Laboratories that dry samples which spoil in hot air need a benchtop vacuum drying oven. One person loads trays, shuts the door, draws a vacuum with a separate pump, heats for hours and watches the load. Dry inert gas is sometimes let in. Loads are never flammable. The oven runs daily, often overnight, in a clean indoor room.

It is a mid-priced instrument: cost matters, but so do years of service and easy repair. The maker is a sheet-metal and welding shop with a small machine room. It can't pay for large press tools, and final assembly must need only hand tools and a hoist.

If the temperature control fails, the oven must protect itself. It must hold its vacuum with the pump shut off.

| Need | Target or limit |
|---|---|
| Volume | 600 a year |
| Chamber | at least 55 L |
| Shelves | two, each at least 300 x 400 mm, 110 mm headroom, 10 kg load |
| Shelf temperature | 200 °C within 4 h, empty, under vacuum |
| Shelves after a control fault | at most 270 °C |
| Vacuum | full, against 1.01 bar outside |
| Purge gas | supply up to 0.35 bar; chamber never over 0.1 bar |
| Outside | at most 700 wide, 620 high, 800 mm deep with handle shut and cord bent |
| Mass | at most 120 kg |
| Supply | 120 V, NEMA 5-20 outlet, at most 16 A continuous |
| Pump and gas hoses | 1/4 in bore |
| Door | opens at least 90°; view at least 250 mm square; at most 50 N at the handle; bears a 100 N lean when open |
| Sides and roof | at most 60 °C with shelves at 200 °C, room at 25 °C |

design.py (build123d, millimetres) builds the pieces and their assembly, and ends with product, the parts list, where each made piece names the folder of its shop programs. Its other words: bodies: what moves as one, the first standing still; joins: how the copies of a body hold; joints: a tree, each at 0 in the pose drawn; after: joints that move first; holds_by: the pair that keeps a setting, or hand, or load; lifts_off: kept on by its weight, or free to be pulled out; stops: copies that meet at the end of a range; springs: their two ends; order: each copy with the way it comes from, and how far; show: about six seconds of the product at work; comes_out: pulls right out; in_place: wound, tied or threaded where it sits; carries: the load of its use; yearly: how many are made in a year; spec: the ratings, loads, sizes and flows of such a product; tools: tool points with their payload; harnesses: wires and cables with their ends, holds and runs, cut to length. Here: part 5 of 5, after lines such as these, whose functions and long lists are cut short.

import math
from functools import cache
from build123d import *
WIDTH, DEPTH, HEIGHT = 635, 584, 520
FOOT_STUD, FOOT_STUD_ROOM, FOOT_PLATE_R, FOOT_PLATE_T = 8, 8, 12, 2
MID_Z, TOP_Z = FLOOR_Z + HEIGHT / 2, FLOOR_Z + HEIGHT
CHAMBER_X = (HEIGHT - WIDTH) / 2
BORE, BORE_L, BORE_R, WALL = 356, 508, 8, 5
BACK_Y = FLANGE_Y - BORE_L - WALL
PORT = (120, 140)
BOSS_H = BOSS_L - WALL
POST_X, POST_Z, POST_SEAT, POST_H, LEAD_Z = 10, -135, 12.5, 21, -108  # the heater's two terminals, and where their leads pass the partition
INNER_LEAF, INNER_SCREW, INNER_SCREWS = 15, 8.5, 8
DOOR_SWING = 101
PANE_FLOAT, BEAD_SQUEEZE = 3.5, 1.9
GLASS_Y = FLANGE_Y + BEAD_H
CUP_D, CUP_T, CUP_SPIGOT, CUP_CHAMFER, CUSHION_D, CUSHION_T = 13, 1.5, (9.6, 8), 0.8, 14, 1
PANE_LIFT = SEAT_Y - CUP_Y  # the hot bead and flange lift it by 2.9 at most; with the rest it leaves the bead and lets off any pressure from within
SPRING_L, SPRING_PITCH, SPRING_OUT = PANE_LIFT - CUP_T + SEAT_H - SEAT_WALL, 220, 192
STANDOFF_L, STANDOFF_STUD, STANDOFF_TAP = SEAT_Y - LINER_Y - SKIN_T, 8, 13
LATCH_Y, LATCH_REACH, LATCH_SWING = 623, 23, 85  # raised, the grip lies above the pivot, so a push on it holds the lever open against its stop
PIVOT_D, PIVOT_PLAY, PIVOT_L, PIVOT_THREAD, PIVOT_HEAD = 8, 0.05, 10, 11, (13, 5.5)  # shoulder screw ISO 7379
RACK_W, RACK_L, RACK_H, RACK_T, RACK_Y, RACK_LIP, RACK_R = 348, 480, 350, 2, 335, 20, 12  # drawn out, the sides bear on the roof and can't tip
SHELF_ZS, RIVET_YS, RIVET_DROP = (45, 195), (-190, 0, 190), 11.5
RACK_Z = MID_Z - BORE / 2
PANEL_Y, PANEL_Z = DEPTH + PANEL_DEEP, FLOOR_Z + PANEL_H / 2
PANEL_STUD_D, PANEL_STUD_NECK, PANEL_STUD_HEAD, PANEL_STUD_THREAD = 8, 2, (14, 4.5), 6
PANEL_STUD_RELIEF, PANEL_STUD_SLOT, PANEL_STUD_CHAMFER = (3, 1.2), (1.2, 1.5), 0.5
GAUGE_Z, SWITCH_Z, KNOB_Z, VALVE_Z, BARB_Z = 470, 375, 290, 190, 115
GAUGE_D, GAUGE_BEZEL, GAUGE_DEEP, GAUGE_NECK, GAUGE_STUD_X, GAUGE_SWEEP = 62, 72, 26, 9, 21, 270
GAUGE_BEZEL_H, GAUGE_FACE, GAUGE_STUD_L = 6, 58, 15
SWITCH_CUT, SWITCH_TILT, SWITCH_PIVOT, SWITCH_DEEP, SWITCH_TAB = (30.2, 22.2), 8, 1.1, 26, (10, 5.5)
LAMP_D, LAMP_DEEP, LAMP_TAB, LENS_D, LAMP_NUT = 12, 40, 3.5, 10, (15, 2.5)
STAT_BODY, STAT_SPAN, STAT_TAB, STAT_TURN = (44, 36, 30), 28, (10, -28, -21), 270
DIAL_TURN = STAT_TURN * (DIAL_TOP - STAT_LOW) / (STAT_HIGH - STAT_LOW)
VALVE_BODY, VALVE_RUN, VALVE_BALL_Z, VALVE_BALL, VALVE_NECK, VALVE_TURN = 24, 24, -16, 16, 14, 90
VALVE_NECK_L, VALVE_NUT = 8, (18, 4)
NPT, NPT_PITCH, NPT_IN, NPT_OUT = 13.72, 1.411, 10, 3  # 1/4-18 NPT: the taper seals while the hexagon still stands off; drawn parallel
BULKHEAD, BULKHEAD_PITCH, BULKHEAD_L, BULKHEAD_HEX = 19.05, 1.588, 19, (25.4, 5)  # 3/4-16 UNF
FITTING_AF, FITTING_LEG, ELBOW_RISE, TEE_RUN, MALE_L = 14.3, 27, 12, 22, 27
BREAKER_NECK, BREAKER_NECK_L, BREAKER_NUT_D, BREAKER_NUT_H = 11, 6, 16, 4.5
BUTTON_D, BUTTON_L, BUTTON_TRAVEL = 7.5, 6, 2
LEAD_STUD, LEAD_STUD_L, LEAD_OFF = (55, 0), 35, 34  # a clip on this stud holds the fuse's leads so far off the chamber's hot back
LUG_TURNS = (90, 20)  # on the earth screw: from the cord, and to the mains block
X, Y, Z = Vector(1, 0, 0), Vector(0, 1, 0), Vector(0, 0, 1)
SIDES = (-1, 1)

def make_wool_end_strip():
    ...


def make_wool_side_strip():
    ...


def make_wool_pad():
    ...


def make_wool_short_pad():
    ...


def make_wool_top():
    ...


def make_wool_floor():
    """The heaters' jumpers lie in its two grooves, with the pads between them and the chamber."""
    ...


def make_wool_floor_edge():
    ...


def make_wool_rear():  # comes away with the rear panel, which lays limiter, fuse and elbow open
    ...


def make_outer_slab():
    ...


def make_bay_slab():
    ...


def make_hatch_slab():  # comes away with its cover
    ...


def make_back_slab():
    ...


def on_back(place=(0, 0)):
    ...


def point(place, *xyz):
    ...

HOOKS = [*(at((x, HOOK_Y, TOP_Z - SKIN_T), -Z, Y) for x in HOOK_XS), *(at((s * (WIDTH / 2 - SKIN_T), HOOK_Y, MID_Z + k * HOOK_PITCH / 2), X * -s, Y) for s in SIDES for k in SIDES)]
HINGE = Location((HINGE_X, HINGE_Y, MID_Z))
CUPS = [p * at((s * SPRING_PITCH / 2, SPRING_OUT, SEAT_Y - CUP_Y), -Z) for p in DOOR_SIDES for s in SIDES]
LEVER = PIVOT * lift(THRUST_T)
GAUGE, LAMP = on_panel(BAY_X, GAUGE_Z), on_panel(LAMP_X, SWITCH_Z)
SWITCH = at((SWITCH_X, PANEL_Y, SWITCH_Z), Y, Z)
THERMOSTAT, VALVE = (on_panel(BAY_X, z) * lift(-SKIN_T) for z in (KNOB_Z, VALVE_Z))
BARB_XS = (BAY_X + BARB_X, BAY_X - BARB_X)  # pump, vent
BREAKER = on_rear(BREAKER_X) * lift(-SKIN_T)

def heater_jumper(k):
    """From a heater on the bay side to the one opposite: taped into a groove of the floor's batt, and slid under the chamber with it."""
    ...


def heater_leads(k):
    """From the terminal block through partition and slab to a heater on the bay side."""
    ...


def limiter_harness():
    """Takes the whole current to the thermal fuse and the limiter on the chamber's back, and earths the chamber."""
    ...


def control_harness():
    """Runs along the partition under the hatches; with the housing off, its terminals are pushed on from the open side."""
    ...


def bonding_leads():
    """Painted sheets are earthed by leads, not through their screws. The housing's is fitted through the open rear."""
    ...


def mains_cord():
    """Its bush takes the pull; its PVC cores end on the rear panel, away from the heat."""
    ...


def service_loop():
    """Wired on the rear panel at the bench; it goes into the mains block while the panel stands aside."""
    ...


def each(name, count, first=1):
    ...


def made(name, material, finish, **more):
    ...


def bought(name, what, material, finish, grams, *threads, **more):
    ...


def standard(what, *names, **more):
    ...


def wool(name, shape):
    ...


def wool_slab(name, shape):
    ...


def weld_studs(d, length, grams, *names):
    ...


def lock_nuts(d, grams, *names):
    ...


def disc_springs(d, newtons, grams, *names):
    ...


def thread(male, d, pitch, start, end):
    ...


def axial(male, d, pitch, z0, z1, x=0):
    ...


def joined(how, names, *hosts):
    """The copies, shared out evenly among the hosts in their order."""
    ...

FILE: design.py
def put(names, way=None, travel=40):
    return {"put": [names] if isinstance(names, str) else names, **({"from": list(way), "travel": travel} if way else {})}


def earthing(stud, way, *onward):
    """What clamps a ring terminal on an earth stud."""
    return [{"put": [f"{name}-{stud + len(LUG_TURNS)}"], "path": [list(move) for move in (way * 30, *onward)]} for name in ("Lock washer", "Earth nut")]


def sprung(name, studs, way, count, first=1):
    """Both disc springs and the lock nut go onto so many of the studs of that name."""
    return [*(put(each(f"{name} disc spring", count, first + ahead), way) for ahead in (0, studs)), put(each(f"{name} nut", count, first), way)]


PAINT, STEEL, INOX, BRIGHT = "#a9a6a0 paint", "steel DC01", "stainless steel 304", "stainless steel"
MILD, ALLOY, BRASS = "mild steel S235", "aluminium 6061-T6", "brass C360"
STAINLESS, HARD = {"material": INOX, "finish": BRIGHT}, {"material": "stainless steel 17-4PH", "finish": BRIGHT}
SOFT_ALLOY, COPPER = "aluminium 1050-H14", "copper"
FOOT_UNIT = "bell-shaped rubber foot 52 x 26 with stud M6 x 8, 60 kg"
HINGE_UNIT = "piano hinge, stainless, 406 long, leaves 1.5, pin 3, slotted"
GAUGE_UNIT = "panel vacuum gauge 63, 0 to 30 inHg, back entry 1/4 NPT"
THERMOMETER_UNIT = "standing bimetal dial thermometer 52, 0 to 300 C"
SWITCH_UNIT = "lit rocker switch 32 x 25, cut-out 30.2 x 22.2, 2-pole, 20 A, 125 V"
LAMP_UNIT = "panel indicator lamp 12 mm, neon, 125 V AC, amber, tabs 6.3 x 0.8"
STAT_UNIT = "capillary thermostat 30-270 C, 20 A, 125 V, stainless bulb 3.1 x 150, tube 1500"
VALVE_UNIT = "three-way ball valve 1/4 NPT, L bore, PTFE seats and stem seal, panel mount"
PLUG_UNIT = "NEMA mains plug 5-20P, 1.8 m cord SJTO 14/3, 125 V"
BREAKER_UNIT = "thermal circuit breaker, push to reset, 20 A, 125 V"
BLOCK_UNIT = "steatite tab terminal block, 3 poles with four tabs 6.3 x 0.8 each, 300 V, 30 A"
MAINS_UNIT = "porcelain terminal block, 3 poles, 6 mm2, 300 V, 30 A"
HEX_TAPPING = ("hexagon head tapping screw ST4.2 x 9.5, ISO 1479, stainless", INOX, BRIGHT, 1.6, axial(True, 4.2, -1.4, 0, -9.5))
PENNY_WASHER = ("large washer M4, 16 x 1.2, stainless", INOX, BRIGHT, 1.8)
MALE_NPT = axial(True, NPT, NPT_PITCH, 0, -NPT_IN)
HALVES, GAUGE_PARTS = each("Chamber half", 2), [f"Gauge {part}-1" for part in ("case", "stem", "dial", "pointer", "window")]
FLOOR_RIBS, SEATS = ["Bottom rib-1", "Floor rib-1", "Bottom rib-2"], each("Glass seat", 4)
THERMOMETER_PARTS = ["Thermometer-1", "Thermometer dial-1", "Thermometer pointer-1"]
PORT_MOUTH = list(point(on_back(PORT), 0, 0, 1 - WALL))
PUMP_MOUTH, VENT_MOUTH = ([x, PANEL_Y + 30, BARB_Z] for x in BARB_XS)

product = {
    "name": "Laboratory vacuum drying oven, 65 L",
    "yearly": 600,
    "pieces": {
        **made("Base", STEEL, PAINT), **made("Rail", STEEL, PAINT), **made("Housing", STEEL, PAINT), **made("Rear panel", STEEL, PAINT),
        **made("Front frame", STEEL, PAINT), **made("Flange guard", STEEL, PAINT), **made("Housing clip", INOX, PAINT, flexible=True),
        **made("Hinge pillar", MILD, PAINT), **made("Hinge post", MILD, PAINT), **made("Pillar cleat", MILD, PAINT), **made("Pillar tie", INOX, BRIGHT),
        **made("Partition", "galvanised steel DX51D", "zinc steel"), **made("Hatch cover", "galvanised steel DX51D", "zinc steel"),
        **made("Chamber half", INOX, BRIGHT), **made("Chamber back", INOX, BRIGHT), **made("Chamber flange", INOX, BRIGHT),
        **made("Rib", INOX, BRIGHT), **made("Top rib", INOX, BRIGHT), **made("Floor rib", INOX, BRIGHT), **made("Bottom rib", INOX, BRIGHT), **made("Back rib", INOX, BRIGHT),
        **made("Bearer", INOX, BRIGHT), **made("Stay", INOX, BRIGHT),
        **made("Heater brace", INOX, BRIGHT), **made("Bulb bracket", INOX, BRIGHT, flexible=True), **made("Fuse clip", INOX, BRIGHT, flexible=True),
        **made("Front spreader", SOFT_ALLOY, "aluminium"), **made("Rear spreader", SOFT_ALLOY, "aluminium"), **made("Mirrored rear spreader", SOFT_ALLOY, "aluminium"),
        **made("Door pan", STEEL, PAINT), **made("Door liner", INOX, BRIGHT), **made("Glass seat", MILD, PAINT), **made("Hinge bar", MILD, PAINT), **made("Latch bar", MILD, PAINT),
        **made("Glass cushion", "silicone", "#b5482c rubber"), **made("Door gasket", "silicone", "#b5482c rubber"),
        **made("Glass spring", INOX, BRIGHT), **made("Spring cup", ALLOY, "aluminium"), **made("Shield", "PC", "clear"), **made("Shield spacer", ALLOY, "aluminium"),
        **made("Latch base", ALLOY, "aluminium"), **made("Keeper", ALLOY, "aluminium"), **made("Keeper bar", MILD, "zinc steel"),
        **made("Latch lever", INOX, BRIGHT), **made("Latch grip", "acetal (POM)", "black plastic"),
        **made("Rack side", "aluminium 5052-H32", "aluminium"), **made("Shelf", "aluminium 5052-H32", "aluminium"),
        **made("Control panel", STEEL, PAINT), **made("Panel stud", "stainless steel 303", BRIGHT, threads=[axial(True, 4, 0.7, -PANEL_STUD_RELIEF[1], -PANEL_STUD_THREAD)]),
        **made("Gauge bracket", "galvanised steel DX51D", "zinc steel"), **made("Mains bracket", "galvanised steel DX51D", "zinc steel"),
        **made("Dial knob", "ABS", "black plastic"), **made("Valve handle", "PA6", "black plastic"), **made("Knob hub", BRASS, "brass"),
        **made("Chamber tube", COPPER, COPPER), **made("Gauge tube", COPPER, COPPER), **made("Barb tube", COPPER, COPPER),

        **bought("Foot", FOOT_UNIT, "rubber", "black rubber", 40),
        **bought("Foot stud", FOOT_UNIT, "zinc steel", "zinc steel", 9, axial(True, 6, 1, 0, FOOT_STUD)),
        **bought("Flange seal", "edge seal profile with lip for 1.5 sheet, silicone, to 230 C, cut to length and spliced", "silicone", "black rubber", 24),
        **bought("Door buffer", "push-in rubber bumper 12 x 4 for a 4 mm hole in 1.5 sheet, EPDM, 70 Shore A", "rubber EPDM", "black rubber", 0.6),
        **bought("Port boss", "weld-in half coupling fitting 1/4 NPT, class 3000, ASME B16.11, stainless", INOX, BRIGHT, 22, axial(False, NPT, NPT_PITCH, BOSS_H, -WALL)),
        **bought("Heater", "sheathed strip heater 305 x 38, 120 V 400 W", INOX, "#6d6a66 steel", 400,
                 *[thread(True, 4, 0.7, (s * POST_X, POST_Z, POST_SEAT), (s * POST_X, POST_Z, POST_H)) for s in SIDES]),
        **bought("Thermostat sensor", STAT_UNIT, INOX, BRIGHT, 24, flexible=True),
        **bought("Limiter", "ceramic bimetal disc thermostat, thermal cut-out 285 C, opens when hot, 125 V 15 A", "ceramic steatite", "white ceramic", 9),
        **bought("Thermal fuse", "thermal fuse 320 C, 125 V 20 A, in a glass-fibre sleeve, with crimped leads", "ceramic steatite", "white ceramic", 4),
        **weld_studs(6, 25, 5, "Brace stud"), **weld_studs(6, 16, 3.3, "Heater stud", "Spreader stud", "Pillar stud"), **weld_studs(4, 16, 1.5, "Back stud", "Bulb stud"),
        **weld_studs(4, 10, 1, "Earth stud", "Clip stud"), **weld_studs(4, LEAD_STUD_L, 3, "Standoff stud"),
        **bought("Spreader washer", "large washer M6, 22 x 2, ISO 7094, stainless", INOX, BRIGHT, 5.5),
        **bought("Back washer", *PENNY_WASHER), **bought("Bulb washer", *PENNY_WASHER),
        **disc_springs(6, 400, 1, "Brace disc spring", "Spreader disc spring"), **disc_springs(4, 180, 0.3, "Back disc spring", "Bulb disc spring"),
        **lock_nuts(6, 2.4, "Brace nut", "Heater nut", "Spreader nut", "Pillar nut"), **lock_nuts(4, 0.9, "Back nut", "Bulb nut", "Clip nut"),
        **bought("Housing screw", *HEX_TAPPING), **bought("Panel screw", *HEX_TAPPING),
        **wool("Wool end strip", make_wool_end_strip()), **wool("Wool side strip", make_wool_side_strip()), **wool("Wool short pad", make_wool_short_pad()), **wool("Wool rear", make_wool_rear()),
        **wool("Wool pad", make_wool_pad()), **wool("Wool top", make_wool_top()), **wool("Wool floor", make_wool_floor()), **wool("Wool floor edge", make_wool_floor_edge()),
        **wool_slab("Outer slab", make_outer_slab()), **wool_slab("Bay slab", make_bay_slab()),
        **wool_slab("Hatch slab", make_hatch_slab()), **wool_slab("Back slab", make_back_slab()),
        **bought("Door glass", "tempered glass pane 406 x 406 x 15, edges ground", "glass", "clear", 6180),
        **bought("Liner standoff", "male-female hexagon standoff M4 x 25 + 8, 7 across flats, stainless", "stainless steel 303", BRIGHT, 7.5,
                 axial(True, 4, 0.7, 0, -STANDOFF_STUD), axial(False, 4, 0.7, STANDOFF_L, STANDOFF_L - STANDOFF_TAP)),
        **bought("Setting block", "glazier's setting block 40 x 12.5 x 13.5, silicone", "silicone", "black rubber", 8),
        **bought("Edge block", "glazier's edge block 40 x 12.5 x 7, silicone", "silicone", "black rubber", 4),
        **bought("Hinge oven leaf", HINGE_UNIT, INOX, "#4a4947 steel", 150), **bought("Hinge door leaf", HINGE_UNIT, INOX, "#4a4947 steel", 175),
        **bought("Hinge washer", "large washer M5, 16 x 1, stainless", INOX, BRIGHT, 1.4), **bought("Shield washer", "large washer M5, 16 x 1, stainless", INOX, BRIGHT, 1.4),
        **bought("Latch pivot", "shoulder screw 8 x 10, M6, ISO 7379, 12.9", "alloy steel 12.9", "blackened steel", 11, axial(True, 6, 1, 0, -PIVOT_THREAD)),
        **bought("Stop pin", "hardened dowel pin 5 m6 x 20, stainless, ISO 8734", "stainless steel 420", BRIGHT, 3),
        **bought("Keeper pin", "hardened dowel pin 8 m6 x 28, stainless, ISO 8734", "stainless steel 420", BRIGHT, 11),
        **bought("Thermometer", THERMOMETER_UNIT, INOX, BRIGHT, 60), **bought("Thermometer dial", THERMOMETER_UNIT, "aluminium", "white paint", 2.5),
        **bought("Thermometer pointer", THERMOMETER_UNIT, "aluminium", "red paint", 0.2),
        **bought("Gauge case", GAUGE_UNIT, "mild steel S235", "black paint", 95, *[axial(True, 4, 0.7, -GAUGE_DEEP, -GAUGE_DEEP - GAUGE_STUD_L, s * GAUGE_STUD_X) for s in SIDES]),
        **bought("Gauge stem", GAUGE_UNIT, "brass", "brass", 32, MALE_NPT), **bought("Gauge dial", GAUGE_UNIT, "aluminium", "white paint", 3.5),
        **bought("Gauge pointer", GAUGE_UNIT, "aluminium", "black paint", 0.2), **bought("Gauge window", GAUGE_UNIT, "PC", "clear", 6),
        **bought("Power switch", SWITCH_UNIT, "pa66", "black plastic", 12), **bought("Switch rocker", SWITCH_UNIT, "pc", "green plastic", 4),
        **bought("Pilot lamp", LAMP_UNIT, "brass, nickel-plated", "nickel", 15, axial(True, LAMP_D, 1, 0, -30)), **bought("Lamp lens", LAMP_UNIT, "pc", "#f0a010 plastic", 0.4),
        **bought("Lamp nut", "panel nut M12 x 1", "brass, nickel-plated", "nickel", 1.7, axial(False, LAMP_D, 1, 0, LAMP_NUT[1])),
        **bought("Thermostat plate", STAT_UNIT, "zinc steel", "zinc steel", 15, *[axial(False, 4, 0.7, 0, -2, s * STAT_SPAN / 2) for s in SIDES]),
        **bought("Thermostat", STAT_UNIT, "phenolic plastic", "black plastic", 52), **bought("Thermostat spindle", STAT_UNIT, "zinc steel", "zinc steel", 6),
        **bought("Valve body", VALVE_UNIT, "brass", "brass", 190, axial(True, VALVE_NECK, 1, 0, VALVE_NECK_L),
                 *[thread(False, NPT, NPT_PITCH, Z * VALVE_BALL_Z + way * VALVE_RUN, Z * VALVE_BALL_Z + way * (VALVE_RUN - NPT_IN - 2)) for way in (X, -X, -Z)]),
        **bought("Valve ball", VALVE_UNIT, "stainless steel 316", BRIGHT, 20),
        **bought("Valve nut", "panel nut M14 x 1", "brass", "brass", 4, axial(False, VALVE_NECK, 1, 0, VALVE_NUT[1])),
        **bought("Valve elbow", "compression fitting, male elbow, 1/4 in tube x 1/4 NPT, brass", "brass", "brass", 48, MALE_NPT),
        **bought("Chamber elbow", "compression fitting, male elbow, 1/4 in tube x 1/4 NPT, stainless", "stainless steel 316", BRIGHT, 45, MALE_NPT),
        **bought("Male connector", "compression fitting, straight male, 1/4 in tube x 1/4 NPT, brass", "brass", "brass", 34, MALE_NPT),
        **bought("Female connector", "bulkhead coupling fitting, 1/4 NPT female both ends, body 3/4-16 x 24, brass", "brass", "brass", 38,
                 axial(False, NPT, NPT_PITCH, BULKHEAD_HEX[1], -BULKHEAD_L), axial(True, BULKHEAD, BULKHEAD_PITCH, 0, -BULKHEAD_L)),
        **bought("Bulkhead nut", "panel nut 3/4-16, brass", "brass", "brass", 11, axial(False, BULKHEAD, BULKHEAD_PITCH, 0, BULKHEAD_HEX[1])),
        **bought("Run tee", "compression fitting, female run tee, 1/4 in tube x 1/4 NPT, brass", "brass", "brass", 80, axial(False, NPT, NPT_PITCH, -TEE_RUN, NPT_IN + 2 - TEE_RUN)),
        **bought("Hose barb", "hose barb fitting 1/4 NPT, hose 1/4 in, nickel-plated brass", "brass", "nickel", 26, axial(True, NPT, NPT_PITCH, 0, -NPT_IN - NPT_OUT)),
        **bought("Mains plug", PLUG_UNIT, "pvc", "black plastic", 35), **bought("Plug blade", PLUG_UNIT, "brass", "brass", 1.3), **bought("Plug pin", PLUG_UNIT, "brass", "brass", 3),
        **bought("Cord bush", "strain relief bushing, hole 20 x 18, round cord 10.8", "pa66", "black plastic", 4),
        **bought("Blanking cap", "snap-in metal hole cap 12.7, head 16", "spring steel", "#8a8676 steel", 2),
        **bought("Breaker", BREAKER_UNIT, "phenolic plastic", "black plastic", 20), **bought("Breaker button", BREAKER_UNIT, "pa66", "white plastic", 0.5),
        **bought("Breaker neck", BREAKER_UNIT, "brass, nickel-plated", "nickel", 3, axial(True, BREAKER_NECK, 1, 0, BREAKER_NECK_L)),
        **bought("Breaker nut", "knurled panel nut M11 x 1", "brass, nickel-plated", "nickel", 4, axial(False, BREAKER_NECK, 1, 0, BREAKER_NUT_H)),
        **bought("Lock washer", "spring lock washer M4, DIN 127 B, 4.1 x 7.6 x 0.9, stainless", "stainless spring steel 301", BRIGHT, 0.2),
        **bought("Cable clip", "P-clip 8 mm, DIN 3016-1, stainless band 9 x 0.4, M4, silicone liner, to 200 C", INOX, BRIGHT, 2),
        **bought("Loom clip", "P-clip 11 mm, DIN 3016-1, stainless band 9 x 0.4, M4, silicone liner, to 200 C", INOX, BRIGHT, 2.5),
        **bought("Hot clip", "P-clip 8 mm, stainless band 9 x 0.4, M4, glass-fibre liner, to 540 C", INOX, BRIGHT, 2),
        **bought("Terminal block", BLOCK_UNIT, "ceramic steatite", "white ceramic", 52), **bought("Terminal", BLOCK_UNIT, "brass, nickel-plated", "nickel", 3),
        **bought("Mains block", MAINS_UNIT, "porcelain", "white ceramic", 12), **bought("Mains terminal", MAINS_UNIT, "brass", "brass", 3),
        **bought("Grommet", "silicone easy-fit grommet for a 16 mm hole, 16 x 8, 1.2 mm panel", "silicone", "black rubber", 1.4, flexible=True),

        **standard("TAPPING 4.2x9.5", "Rear screw", "Frame screw", "Partition screw", "Hatch screw", "Stay screw", "Clip screw", **STAINLESS),
        **standard("TAPPING 2.9x13", "Block screw"),
        **standard("ISO7045 M4x12", "Liner screw", **STAINLESS), **standard("ISO7380 M5x12", "Inner hinge screw", **STAINLESS),
        **standard("ISO7045 M5x10", "Outer hinge screw", "Mullion screw", **STAINLESS),
        **standard("ISO7045 M5x16", "Shield screw", "Latch screw", **STAINLESS), **standard("ISO7045 M5x20", "Keeper screw", **STAINLESS), **standard("ISO7045 M4x6", "Thermostat screw", "Bracket screw"),
        **standard("ISO7045 M4x10", "Grip screw", **STAINLESS), **standard("ISO7045 M4x20", "Earth screw", **STAINLESS),
        **standard("ISO4017 M6x12", "Bearer bolt"), **standard("ISO4017 M5x12", "Rib bolt", "Stay bolt", "Tie bolt", **STAINLESS), **standard("ISO4017 M5x8", "Cleat bolt"),
        **standard("ISO4026 M4x12", "Knob set screw"), **standard("ISO4026 M4x10", "Handle set screw"), **standard("ISO4762 M3x6", "Dial stop"),  # with thread lock
        **standard("ISO4032 M4", "Earth nut", "Post nut", "Standoff nut", **STAINLESS), **standard("DIN466 M4", "Thumb nut"),
        **standard("CLINCH M6", "Foot nut"), **standard("CLINCH M5", "Shield nut"), **standard("CLINCH M4", "Stud nut", "Bracket nut"), **standard("CLINCH M3", "Dial stop nut"),
        **standard("CLINCH M6", "Bearer nut", **HARD),  # a plain nut is too soft to clinch into stainless sheet
        **standard("ISO7089 M4", "Post washer", **STAINLESS), **standard("ISO7089 M6", "Heater washer", "Earth washer", "Clip washer", "Pillar washer", **STAINLESS),

        **standard("ISO7089 M5", "Latch washer", "Inner hinge washer", "Tie washer", **STAINLESS), **standard("NYLON M8", "Thrust washer"), **standard("DIN137 M8", "Wave washer"),
        **standard("RIVET 3x4", "Rivet", material="aluminium", finish="aluminium"),
    },
    "bodies": {
        "frame": [],
        "door": ["Door pan-1", "Door liner-1", "Hinge bar-1", "Latch bar-1", "Shield-1", "Hinge door leaf-1", "Latch base-1", "Stop pin-1", "Latch pivot-1", "Wave washer-1",
                 *each("Liner standoff", 4), *each("Liner screw", 4), *each("Glass seat", 4), *each("Glass spring", 8), *each("Setting block", 4), *each("Edge block", 2), *each("Shield spacer", 4),
                 *each("Shield nut", 4), *each("Shield washer", 4), *each("Shield screw", 4), *each("Hinge washer", 4), *each("Outer hinge screw", 4),
                 *each("Latch washer", 2), *each("Latch screw", 2), *each("Thrust washer", 2)],
        "pane": ["Door glass-1", *each("Glass cushion", 16), *each("Spring cup", 8)],
        "latch": ["Latch lever-1", "Latch grip-1", *each("Grip screw", 2)],
        "rack": [*each("Rack side", 2), *each("Shelf", 2), *each("Rivet", 12), *THERMOMETER_PARTS],
        "valve": ["Valve ball-1", "Valve handle-1", "Knob hub-2", "Handle set screw-1"],
        "knob": ["Thermostat spindle-1", "Dial knob-1", "Knob hub-1", "Knob set screw-1"],
        "rocker": ["Switch rocker-1"], "pointer": ["Gauge pointer-1"], "button": ["Breaker button-1"],
    },
    "joins": [
        *joined("weld", each("Rail", 3), "Base-1"), *joined("weld", each("Glass seat", 4), "Door pan-1"), *joined("weld", each("Flange guard", 2), "Front frame-1"),  # MIG stitches
        *joined("weld", [*each("Hinge post", INNER_SCREWS), "Pillar cleat-1", "Pillar stud-1", "Front frame-1"], "Hinge pillar-1"),
        *joined("weld", each("Housing clip", len(HOOKS)), "Housing-1"),  # spot welds
        *[[SEATS[k - 1], SEATS[k], "weld"] for k in range(4)], ["Hinge bar-1", SEATS[1], "weld"], ["Latch bar-1", SEATS[3], "weld"],
        [*HALVES, "weld"], *joined("weld", HALVES, "Chamber back-1"), *joined("weld", HALVES, "Chamber flange-1"), ["Port boss-1", "Chamber back-1", "weld"],  # TIG, vacuum tight
        *[[rib, half, "weld"] for half, first in zip(HALVES, (1, 3)) for rib in each("Rib", 2, first) + each("Top rib", 2) + FLOOR_RIBS],  # TIG stitches
        *[[a, b, "weld"] for k in (1, 2) for a in (f"Top rib-{k}", FLOOR_RIBS[k]) for b in (f"Rib-{k}", f"Rib-{k + 2}")],  # butt welds close the hoops
        *joined("weld", each("Back rib", 2), "Chamber back-1"),
        *joined("weld", each("Brace stud", 24), *HALVES), *joined("weld", each("Heater stud", 4), *HALVES), *joined("weld", each("Back stud", 2), "Chamber back-1"),  # stud welds
        *joined("weld", each("Spreader stud", 8), *2 * HALVES), *joined("weld", each("Bulb stud", 2), HALVES[1]),
        *joined("weld", each("Earth stud", 4), "Chamber back-1", "Control panel-1", "Housing-1", "Front frame-1"), *joined("weld", each("Earth stud", 5, 5), "Base-1"),
        ["Clip stud-1", "Rear panel-1", "weld"], ["Standoff stud-1", "Chamber back-1", "weld"],
        *joined("press", each("Foot nut", 4), "Rail-1", "Rail-3"), *joined("press", each("Bearer nut", 6), *each("Bearer", 2)),
        *joined("press", each("Shield nut", 4), "Door pan-1"), ["Dial stop nut-1", "Control panel-1", "press"], *joined("press", each("Bracket nut", 2), "Partition-1"),
        *joined("press", each("Stud nut", 2), "Front frame-1"),  # all these nuts clinch, the sheet flowing into their undercuts
        *joined("stake", each("Rivet", 12), *each("Rack side", 2)), *joined("stake", each("Rivet", 12), *2 * each("Shelf", 2)),
        ["Stop pin-1", "Latch base-1", "press"], ["Keeper pin-1", "Keeper-1", "press"], *joined("overmould", each("Knob hub", 2), "Dial knob-1", "Valve handle-1"),
        *joined("glue", each("Glass cushion", 16), "Door glass-1"), *joined("glue", each("Spring cup", 8), *each("Glass cushion", 8)),  # silicone adhesive
        *joined("glue", each("Setting block", 4), "Door pan-1"), *joined("glue", each("Edge block", 2), "Hinge bar-1", "Latch bar-1"),
        ["Door gasket-1", "Chamber flange-1", "press"], *joined("glue", ["Wool rear-1", *each("Hatch slab", 2)], "Rear panel-1", *each("Hatch cover", 2)),  # water glass
        ["Gauge window-1", "Gauge case-1", "press"], ["Lamp lens-1", "Pilot lamp-1", "press"],
        ["Thermostat sensor-1", "Bulb bracket-1", "clamp"], ["Thermal fuse-1", "Fuse clip-1", "clamp"],
        *joined("crimp", ["Chamber elbow-1", "Run tee-1"], "Chamber tube-1"), *joined("crimp", ["Run tee-1", "Male connector-1"], "Gauge tube-1"),  # each fitting's nut swages a ferrule onto the tube, and can be undone
        *joined("crimp", each("Valve elbow", 2), *each("Barb tube", 2)), *joined("crimp", each("Male connector", 2, 2), *each("Barb tube", 2)),
        ["Power switch-1", "Control panel-1", "snap"], *joined("snap", ["Cord bush-1", "Blanking cap-1"], "Rear panel-1"), *joined("snap", each("Grommet", 4), "Partition-1"),
        *joined("snap", ["Flange seal-1", *each("Door buffer", 4)], "Front frame-1"),
        ["Thermometer-1", "Shelf-2", "rests"], ["Mains plug-1", "Housing-1", "rests"],
    ],
    "joints": [
        {"name": "door", "type": "hinge", "on": "frame", "moves": "door", "at": list(HINGE.position), "axis": [0, 0, 1], "range": [0, DOOR_SWING], "after": {"latch": LATCH_SWING}, "holds_by": "hand"},
        {"name": "latch", "type": "hinge", "on": "door", "moves": "latch", "at": list(LEVER.position), "axis": [1, 0, 0], "range": [0, LATCH_SWING], "holds_by": ["Thrust washer-2", "Latch lever-1"]},
        {"name": "pane", "type": "slide", "on": "door", "moves": "pane", "at": [CHAMBER_X, GLASS_Y, MID_Z], "axis": [0, 1, 0], "range": [-PANE_FLOAT, PANE_LIFT], "holds_by": "load"},
        {"name": "rack", "type": "slide", "on": "frame", "moves": "rack", "at": [CHAMBER_X, RACK_Y, RACK_Z], "axis": [0, 1, 0], "range": [BACK_Y + WALL + RACK_L / 2 - RACK_Y, BORE_L],
         "after": {"latch": LATCH_SWING, "door": DOOR_SWING}, "comes_out": True, "lifts_off": True},
        {"name": "valve", "type": "hinge", "on": "frame", "moves": "valve", "at": list(VALVE.position), "axis": [0, 1, 0], "range": [-VALVE_TURN, VALVE_TURN], "holds_by": ["Valve body-1", "Valve ball-1"]},
        {"name": "thermostat", "type": "hinge", "on": "frame", "moves": "knob", "at": list(THERMOSTAT.position), "axis": [0, -1, 0], "range": [0, DIAL_TURN], "holds_by": ["Thermostat plate-1", "Thermostat spindle-1"]},
        {"name": "power", "type": "hinge", "on": "frame", "moves": "rocker", "at": list(point(SWITCH, 0, 0, SWITCH_PIVOT)), "axis": [1, 0, 0], "range": [0, 2 * SWITCH_TILT], "holds_by": ["Power switch-1", "Switch rocker-1"]},
        {"name": "gauge", "type": "hinge", "on": "frame", "moves": "pointer", "at": list(GAUGE.position), "axis": [0, 1, 0], "range": [0, GAUGE_SWEEP], "holds_by": "load"},
        {"name": "reset", "type": "slide", "on": "frame", "moves": "button", "at": list(BREAKER.position), "axis": [0, 1, 0], "range": [0, BUTTON_TRAVEL],
         "holds_by": ["Breaker neck-1", "Breaker button-1"]},  # the breaker's own spring and latch hold the button
    ],
    "stops": [
        {"joint": "door", "at": 0, "between": ["Door glass-1", "Door gasket-1"]},
        {"joint": "door", "at": DOOR_SWING, "between": ["Hinge door leaf-1", "Door buffer-1"]},  # four degrees before the door would reach the housing's edge
        {"joint": "thermostat", "at": DIAL_TURN, "between": ["Dial knob-1", "Dial stop-1"]},
        *[{"joint": "latch", "at": end, "between": ["Latch lever-1", "Stop pin-1"]} for end in (0, LATCH_SWING)],
        {"joint": "pane", "at": -PANE_FLOAT, "between": ["Glass cushion-9", "Door liner-1"]}, {"joint": "pane", "at": PANE_LIFT, "between": ["Glass cushion-13", SEATS[0]]},
        {"joint": "rack", "at": BACK_Y + WALL + RACK_L / 2 - RACK_Y, "between": ["Rack side-1", "Chamber back-1"]},
        *[{"joint": "valve", "at": s * VALVE_TURN, "between": ["Valve handle-1", "Valve body-1"]} for s in SIDES],
        {"joint": "reset", "at": 0, "between": ["Breaker button-1", "Breaker neck-1"]}, {"joint": "reset", "at": BUTTON_TRAVEL, "between": ["Breaker button-1", "Breaker-1"]},
    ],
    "springs": [{"copy": spring, "from": ["pane", list(point(p, 0, 0, CUP_T))], "to": ["door", list(point(p, 0, 0, CUP_T + SPRING_L))]} for spring, p in zip(each("Glass spring", 8), CUPS)],
    "harnesses": [*map(heater_jumper, (0, 1)), *map(heater_leads, (0, 1)), limiter_harness(), control_harness(), *bonding_leads(), mains_cord(), service_loop()],
    "tools": [{"on": shelf, "at": [CHAMBER_X, RACK_Y, RACK_Z + z], "payload_kg": 10} for shelf, z in zip(each("Shelf", 2), SHELF_ZS)],
    "carries": [{"on": [shelf], "newtons": 100} for shelf in each("Shelf", 2)],
    "order": [  # each weldment is coated or passivated after its last weld, before anything is screwed to it
        put(each("Rail", 3)), put(each("Foot nut", 4), Z), put("Base-1", Z), put(each("Earth stud", 5, 5), Z), *[put([f"Foot-{k}", f"Foot stud-{k}"], -Z) for k in range(1, 5)],
        put(each("Earth washer", 5, 5), Z),
        {"group": "chamber", "steps": [
            put(HALVES[0]), put(HALVES[1], -X), put("Chamber flange-1", Y), put("Chamber back-1", -Y), put("Port boss-1", -Y),
            put(each("Top rib", 2), Z), put(FLOOR_RIBS, -Z), put(each("Rib", 2), X), put(each("Rib", 2, 3), -X), put(each("Back rib", 2), -Y),
            put(each("Brace stud", 12) + each("Heater stud", 2), X), put(each("Brace stud", 12, 13) + each("Heater stud", 2, 3) + each("Bulb stud", 2), -X),
            put([*each("Back stud", 2), "Earth stud-1", "Standoff stud-1"], -Y), put(each("Spreader stud", 4), Z), put(each("Spreader stud", 4, 5), -Z),
            put(["Front spreader-1", "Front spreader-4", "Rear spreader-1", "Mirrored rear spreader-1"], X, 180),
            put(["Front spreader-2", "Front spreader-3", "Rear spreader-2", "Mirrored rear spreader-2"], -X, 180),
            put(each("Spreader washer", 4), Z), *sprung("Spreader", 8, Z, 4), put(each("Spreader washer", 4, 5), -Z), *sprung("Spreader", 8, -Z, 4, 5),
            put(each("Heater", 2), X), put(each("Heater brace", 6) + each("Heater washer", 2), X), put(each("Heater nut", 2), X), *sprung("Brace", 24, X, 12),
            put(each("Heater", 2, 3), -X), put(each("Heater brace", 6, 7) + each("Heater washer", 2, 3), -X), put(each("Heater nut", 2, 3), -X), *sprung("Brace", 24, -X, 12, 13),
            put("Limiter-1", -Y), put("Back washer-1", -Y), *sprung("Back", 2, -Y, 1), put(["Earth washer-1", "Standoff nut-1"], -Y), put("Chamber elbow-1", -Y),
            put("Wool side strip-1", X), put("Wool side strip-2", Z, 420), put(["Wool end strip-1", *each("Wool pad", 2)], Z), put(["Wool end strip-2", "Wool pad-3", "Wool short pad-1"], -Z),
            *[step for k in (1, 2) for step in ({"group": f"bearer {k}", "steps": [put(f"Bearer-{k}"), put(each("Bearer nut", 3, 3 * k - 2), Z, 60)]}, put(f"@bearer {k}", -Z))],
            {"put": each("Rib bolt", 4), "path": [[0, 0, -15], [0, 60, 0]]}]},
        put("@chamber", Z, 60), put(each("Bearer bolt", 6), -Z, 60),
        put(["Wool floor-1", "Wool floor edge-1"], -X, 540), put(each("Post washer", 4, 5), -X), put(each("Post nut", 4, 5), -X),  # over the jumpers
        put("Bay slab-1", X, 180), put(each("Stay", 2), Z), put(each("Stay bolt", 2), Z),
        {"group": "partition", "steps": [
            put("Partition-1"), put(each("Bracket nut", 2), -X), put("Grommet-2", X), put(["Terminal block-1", *each("Terminal", 3)], X), put(each("Block screw", 2), X),
            put("Mains bracket-1", X), put(each("Bracket screw", 2), X), put(["Mains block-1", *each("Mains terminal", 3)], -Y), put(each("Block screw", 2, 3), -Y)]},
        {"put": ["@partition"], "path": [[20, 0, 0], [0, 0, 560]]}, put(each("Partition screw", 3), -Z, 60), put(each("Stay screw", 2), X), put("Keeper bar-1", Z, 480),
        put(each("Grommet", 2, 3), X), put(each("Post washer", 4), X), put(each("Post nut", 4), X),  # through the hatches, over jumpers and heater leads
        *[step for k in (1, 2) for step in ({"group": f"hatch {k}", "steps": [put(f"Hatch cover-{k}"), put(f"Hatch slab-{k}", -X)]}, put(f"@hatch {k}", X, 60))],
        put(each("Hatch screw", 4), X),
        {"group": "fuse", "steps": [put("Fuse clip-1"), put("Thermal fuse-1", Y)]}, put("@fuse", -Y), put("Back washer-2", -Y), *sprung("Back", 2, -Y, 1, 2),  # the limiter's harness comes with it
        put("Grommet-1", X), put("Hot clip-1", -Y), put(each("Cable clip", 3), X), put("Standoff nut-2", -Y), put(each("Clip screw", 3), X), *earthing(1, -Y), *earthing(8, Z),
        {"group": "front", "steps": [
            {"group": "pillar", "steps": [put("Hinge pillar-1"), put(each("Hinge post", INNER_SCREWS), X), put(["Pillar cleat-1", "Pillar stud-1"], -Y)]},
            put("Front frame-1"), put("@pillar", -Y, 60), put("Flange guard-1", Y), put("Flange guard-2", Y), put("Earth stud-4", -Y),
            put(each("Stud nut", 2), -Y), put(each("Panel stud", 2), Y), put("Earth washer-4", -Y), put(["Flange seal-1", *each("Door buffer", 4)], Y)]},
        put("@front", Y, 60), put(each("Frame screw", 4) + each("Cleat bolt", 2), -Z, 60), put(each("Mullion screw", 2), Y), *earthing(4, -Y), *earthing(7, Z),
        put("Pillar tie-1", -Y), put("Pillar washer-1", -Y), put("Pillar nut-1", -Y), put("Tie washer-1", Z), put("Tie bolt-1", Z),
        {"group": "rack", "steps": [
            put("Rack side-1"), put(each("Shelf", 2), X), put("Rack side-2", X), put(each("Rivet", 6), -X), put(each("Rivet", 6, 7), X), put(THERMOMETER_PARTS, Z)]},
        put("Door gasket-1", Y), put("@rack", Y, 560), put(["Hinge oven leaf-1", "Hinge door leaf-1"], Y),
        put(each("Inner hinge washer", INNER_SCREWS), Y, 60), put(each("Inner hinge screw", INNER_SCREWS), Y, 60),
        {"group": "door", "steps": [
            {"group": "door frame", "steps": [put(SEATS[0]), *[put(seat, -Y) for seat in SEATS[1:]], put(["Hinge bar-1", "Latch bar-1"], -Y)]},
            put("Door pan-1"), put("@door frame", -Y, 60), put(each("Shield nut", 4), -Y, 60),
            put(each("Edge block", 2) + each("Setting block", 4), -Y), put(each("Liner standoff", 4), -Y), put(each("Glass spring", 8), -Y),
            {"group": "pane", "steps": [put("Door glass-1"), put(each("Glass cushion", 8) + each("Glass cushion", 4, 13), Y), put(each("Glass cushion", 4, 9), -Y), put(each("Spring cup", 8), Y)]},
            put("@pane", -Y), put("Door liner-1", -Y), put(each("Liner screw", 4), -Y),
            put(each("Shield spacer", 4), Y), put("Shield-1", Y), put(each("Shield washer", 4), Y), put(each("Shield screw", 4), Y),
            {"group": "latch base", "steps": [put("Latch base-1"), put("Stop pin-1", X)]}, put("@latch base", X), put(each("Latch washer", 2), X), put(each("Latch screw", 2), X),
            {"group": "lever", "steps": [put("Latch lever-1"), put("Latch grip-1", -Z, 60), put(each("Grip screw", 2), X)]},
            put("Thrust washer-1", X), put("@lever", X), put("Thrust washer-2", X), put("Wave washer-1", X), put("Latch pivot-1", X)]},
        put("@door", Y, 80), put(each("Hinge washer", 4), -X, 60), put(each("Outer hinge screw", 4), -X, 60),
        {"group": "keeper", "steps": [put("Keeper-1"), put("Keeper pin-1", -X)]}, put("@keeper", X), put(each("Keeper screw", 2), Y),
        {"group": "controls", "steps": [
            put("Control panel-1"), put("Earth stud-2", -Y), put("Dial stop nut-1", -Y), put("Dial stop-1", Y), put("Earth washer-2", -Y),
            put(GAUGE_PARTS, Y, 60), put("Gauge bracket-1", -Y, 60), put(each("Thumb nut", 2), -Y), put("Run tee-1", -Y),
            put(["Power switch-1", "Switch rocker-1"], Y), put(["Pilot lamp-1", "Lamp lens-1"], Y, 60), put("Lamp nut-1", -Y, 60),
            put(["Thermostat plate-1", "Thermostat-1", "Thermostat spindle-1"], -Y, 60), put(each("Thermostat screw", 2), Y),
            {"group": "knob", "steps": [put("Dial knob-1"), put("Knob hub-1", -Y)]}, put("@knob", Y), put("Knob set screw-1", -X),  # the hubs are moulded in
            {"group": "valve", "steps": [put(["Valve body-1", "Valve ball-1"]), put("Valve elbow-1", X), put("Valve elbow-2", -X), put("Male connector-1", -Y)]},
            put("@valve", -Y, 60), put("Valve nut-1", Y),
            {"group": "handle", "steps": [put("Valve handle-1"), put("Knob hub-2", -Y)]}, put("@handle", Y), put("Handle set screw-1", -X),
            put(each("Female connector", 2), Y), put(each("Bulkhead nut", 2), -Y), put(each("Hose barb", 2), Y), put(each("Male connector", 2, 2), -Y),
            put([*each("Barb tube", 2), "Gauge tube-1"], -Y, 80)]},
        {"put": ["@controls"], "path": [[0, 0, 10], [0, 150, 0]]}, put(each("Panel screw", 2), -Z, 60),
        {"put": ["Thermostat sensor-1"], "in_place": "threaded"}, put("Bulb bracket-1", -X), put(each("Bulb washer", 2), -X), *sprung("Bulb", 2, -X, 2),
        put(each("Cable clip", 2, 4) + each("Loom clip", 4), X), put(each("Clip screw", 6, 4), X), *earthing(2, -Y, -Y * 40, X * 90), *earthing(5, Z), *earthing(9, Z),  # round the control harness
        put("Outer slab-1", -X, 60), put("Wool top-1", -Y, 560),
        put("Chamber tube-1", Z, 120),
        put("Back slab-1", -Y, 100),
        {"group": "housing", "steps": [put("Housing-1"), put(each("Housing clip", 3), -Z), put(each("Housing clip", 2, 4), X), put([*each("Housing clip", 2, 6), "Earth stud-3"], -X)]},
        put("@housing", -Y, 620), put(each("Housing screw", 8), -Z, 60), {"put": ["Earth washer-3"], "path": [[-30, 0, 0], [0, -90, 0]]}, *earthing(3, -X, -Y * 90), *earthing(6, Z, -Y * 90),
        {"group": "rear", "steps": [
            put("Rear panel-1"), put("Clip stud-1", Y), put(["Wool rear-1", "Clip washer-1"], Y), put(["Breaker-1", "Breaker neck-1", "Breaker button-1"], Y), put("Breaker nut-1", -Y),
            put(["Blanking cap-1", "Earth screw-1"], -Y), put("Lock washer-12", Y), put("Earth nut-12", Y), put("Cord bush-1", -Y),
            *[put(name, Y) for name in ("Lock washer-1", "Earth nut-1", "Cable clip-6", "Lock washer-2", "Earth nut-2", "Clip nut-1")]]},
        put("@rear", -Y, 60), put(each("Rear screw", 14), -Y), put(["Mains plug-1", *each("Plug blade", 2), "Plug pin-1"], Z),
    ],
    "show": [
        {"move": {"latch": LATCH_SWING}, "seconds": 0.4}, {"move": {"door": 100, "pane": -PANE_FLOAT}, "seconds": 1.1},
        {"move": {"rack": 200}, "seconds": 0.7}, {"move": {"rack": 0}, "seconds": 0.6}, {"move": {"door": 0, "pane": 0}, "seconds": 1}, {"move": {"latch": 0}, "seconds": 0.4},
        {"move": {"valve": VALVE_TURN}, "seconds": 0.4}, {"move": {"gauge": 260, "pane": -BEAD_SQUEEZE}, "seconds": 0.8},
        {"move": {"valve": 0, "power": 2 * SWITCH_TILT}, "seconds": 0.4}, {"move": {"thermostat": 180}, "seconds": 0.6}, {"light": True, "seconds": 0.6},
    ],
    "spec": {
        "volts": 120, "watts": 1600, "size": [WIDTH, None, None],
        "grams": 100000,
        "hot": {heater: 360 for heater in each("Heater", 4)},
        "mates": [["Port boss-1", "1/4 NPT"], ["Female connector-1", "1/4 NPT"], ["Female connector-2", "1/4 NPT"],
                  ["Hose barb-1", "1/4 in hose"], ["Hose barb-2", "1/4 in hose"], ["Mains plug-1", "5-20P plug"]],
        "loads": [{"in": HALVES[0], "bar": -1}],
        "flows": [{"of": "vacuum", "bar": -1, "in": PORT_MOUTH, "out": PUMP_MOUTH, "open": {"valve": VALVE_TURN}, "shut": {"valve": 0}, "bore": 4},
                  {"of": "air", "bar": 0.35, "in": VENT_MOUTH, "out": PORT_MOUTH, "open": {"valve": -VALVE_TURN}, "shut": {"valve": 0}, "bore": 4}],
    },
}
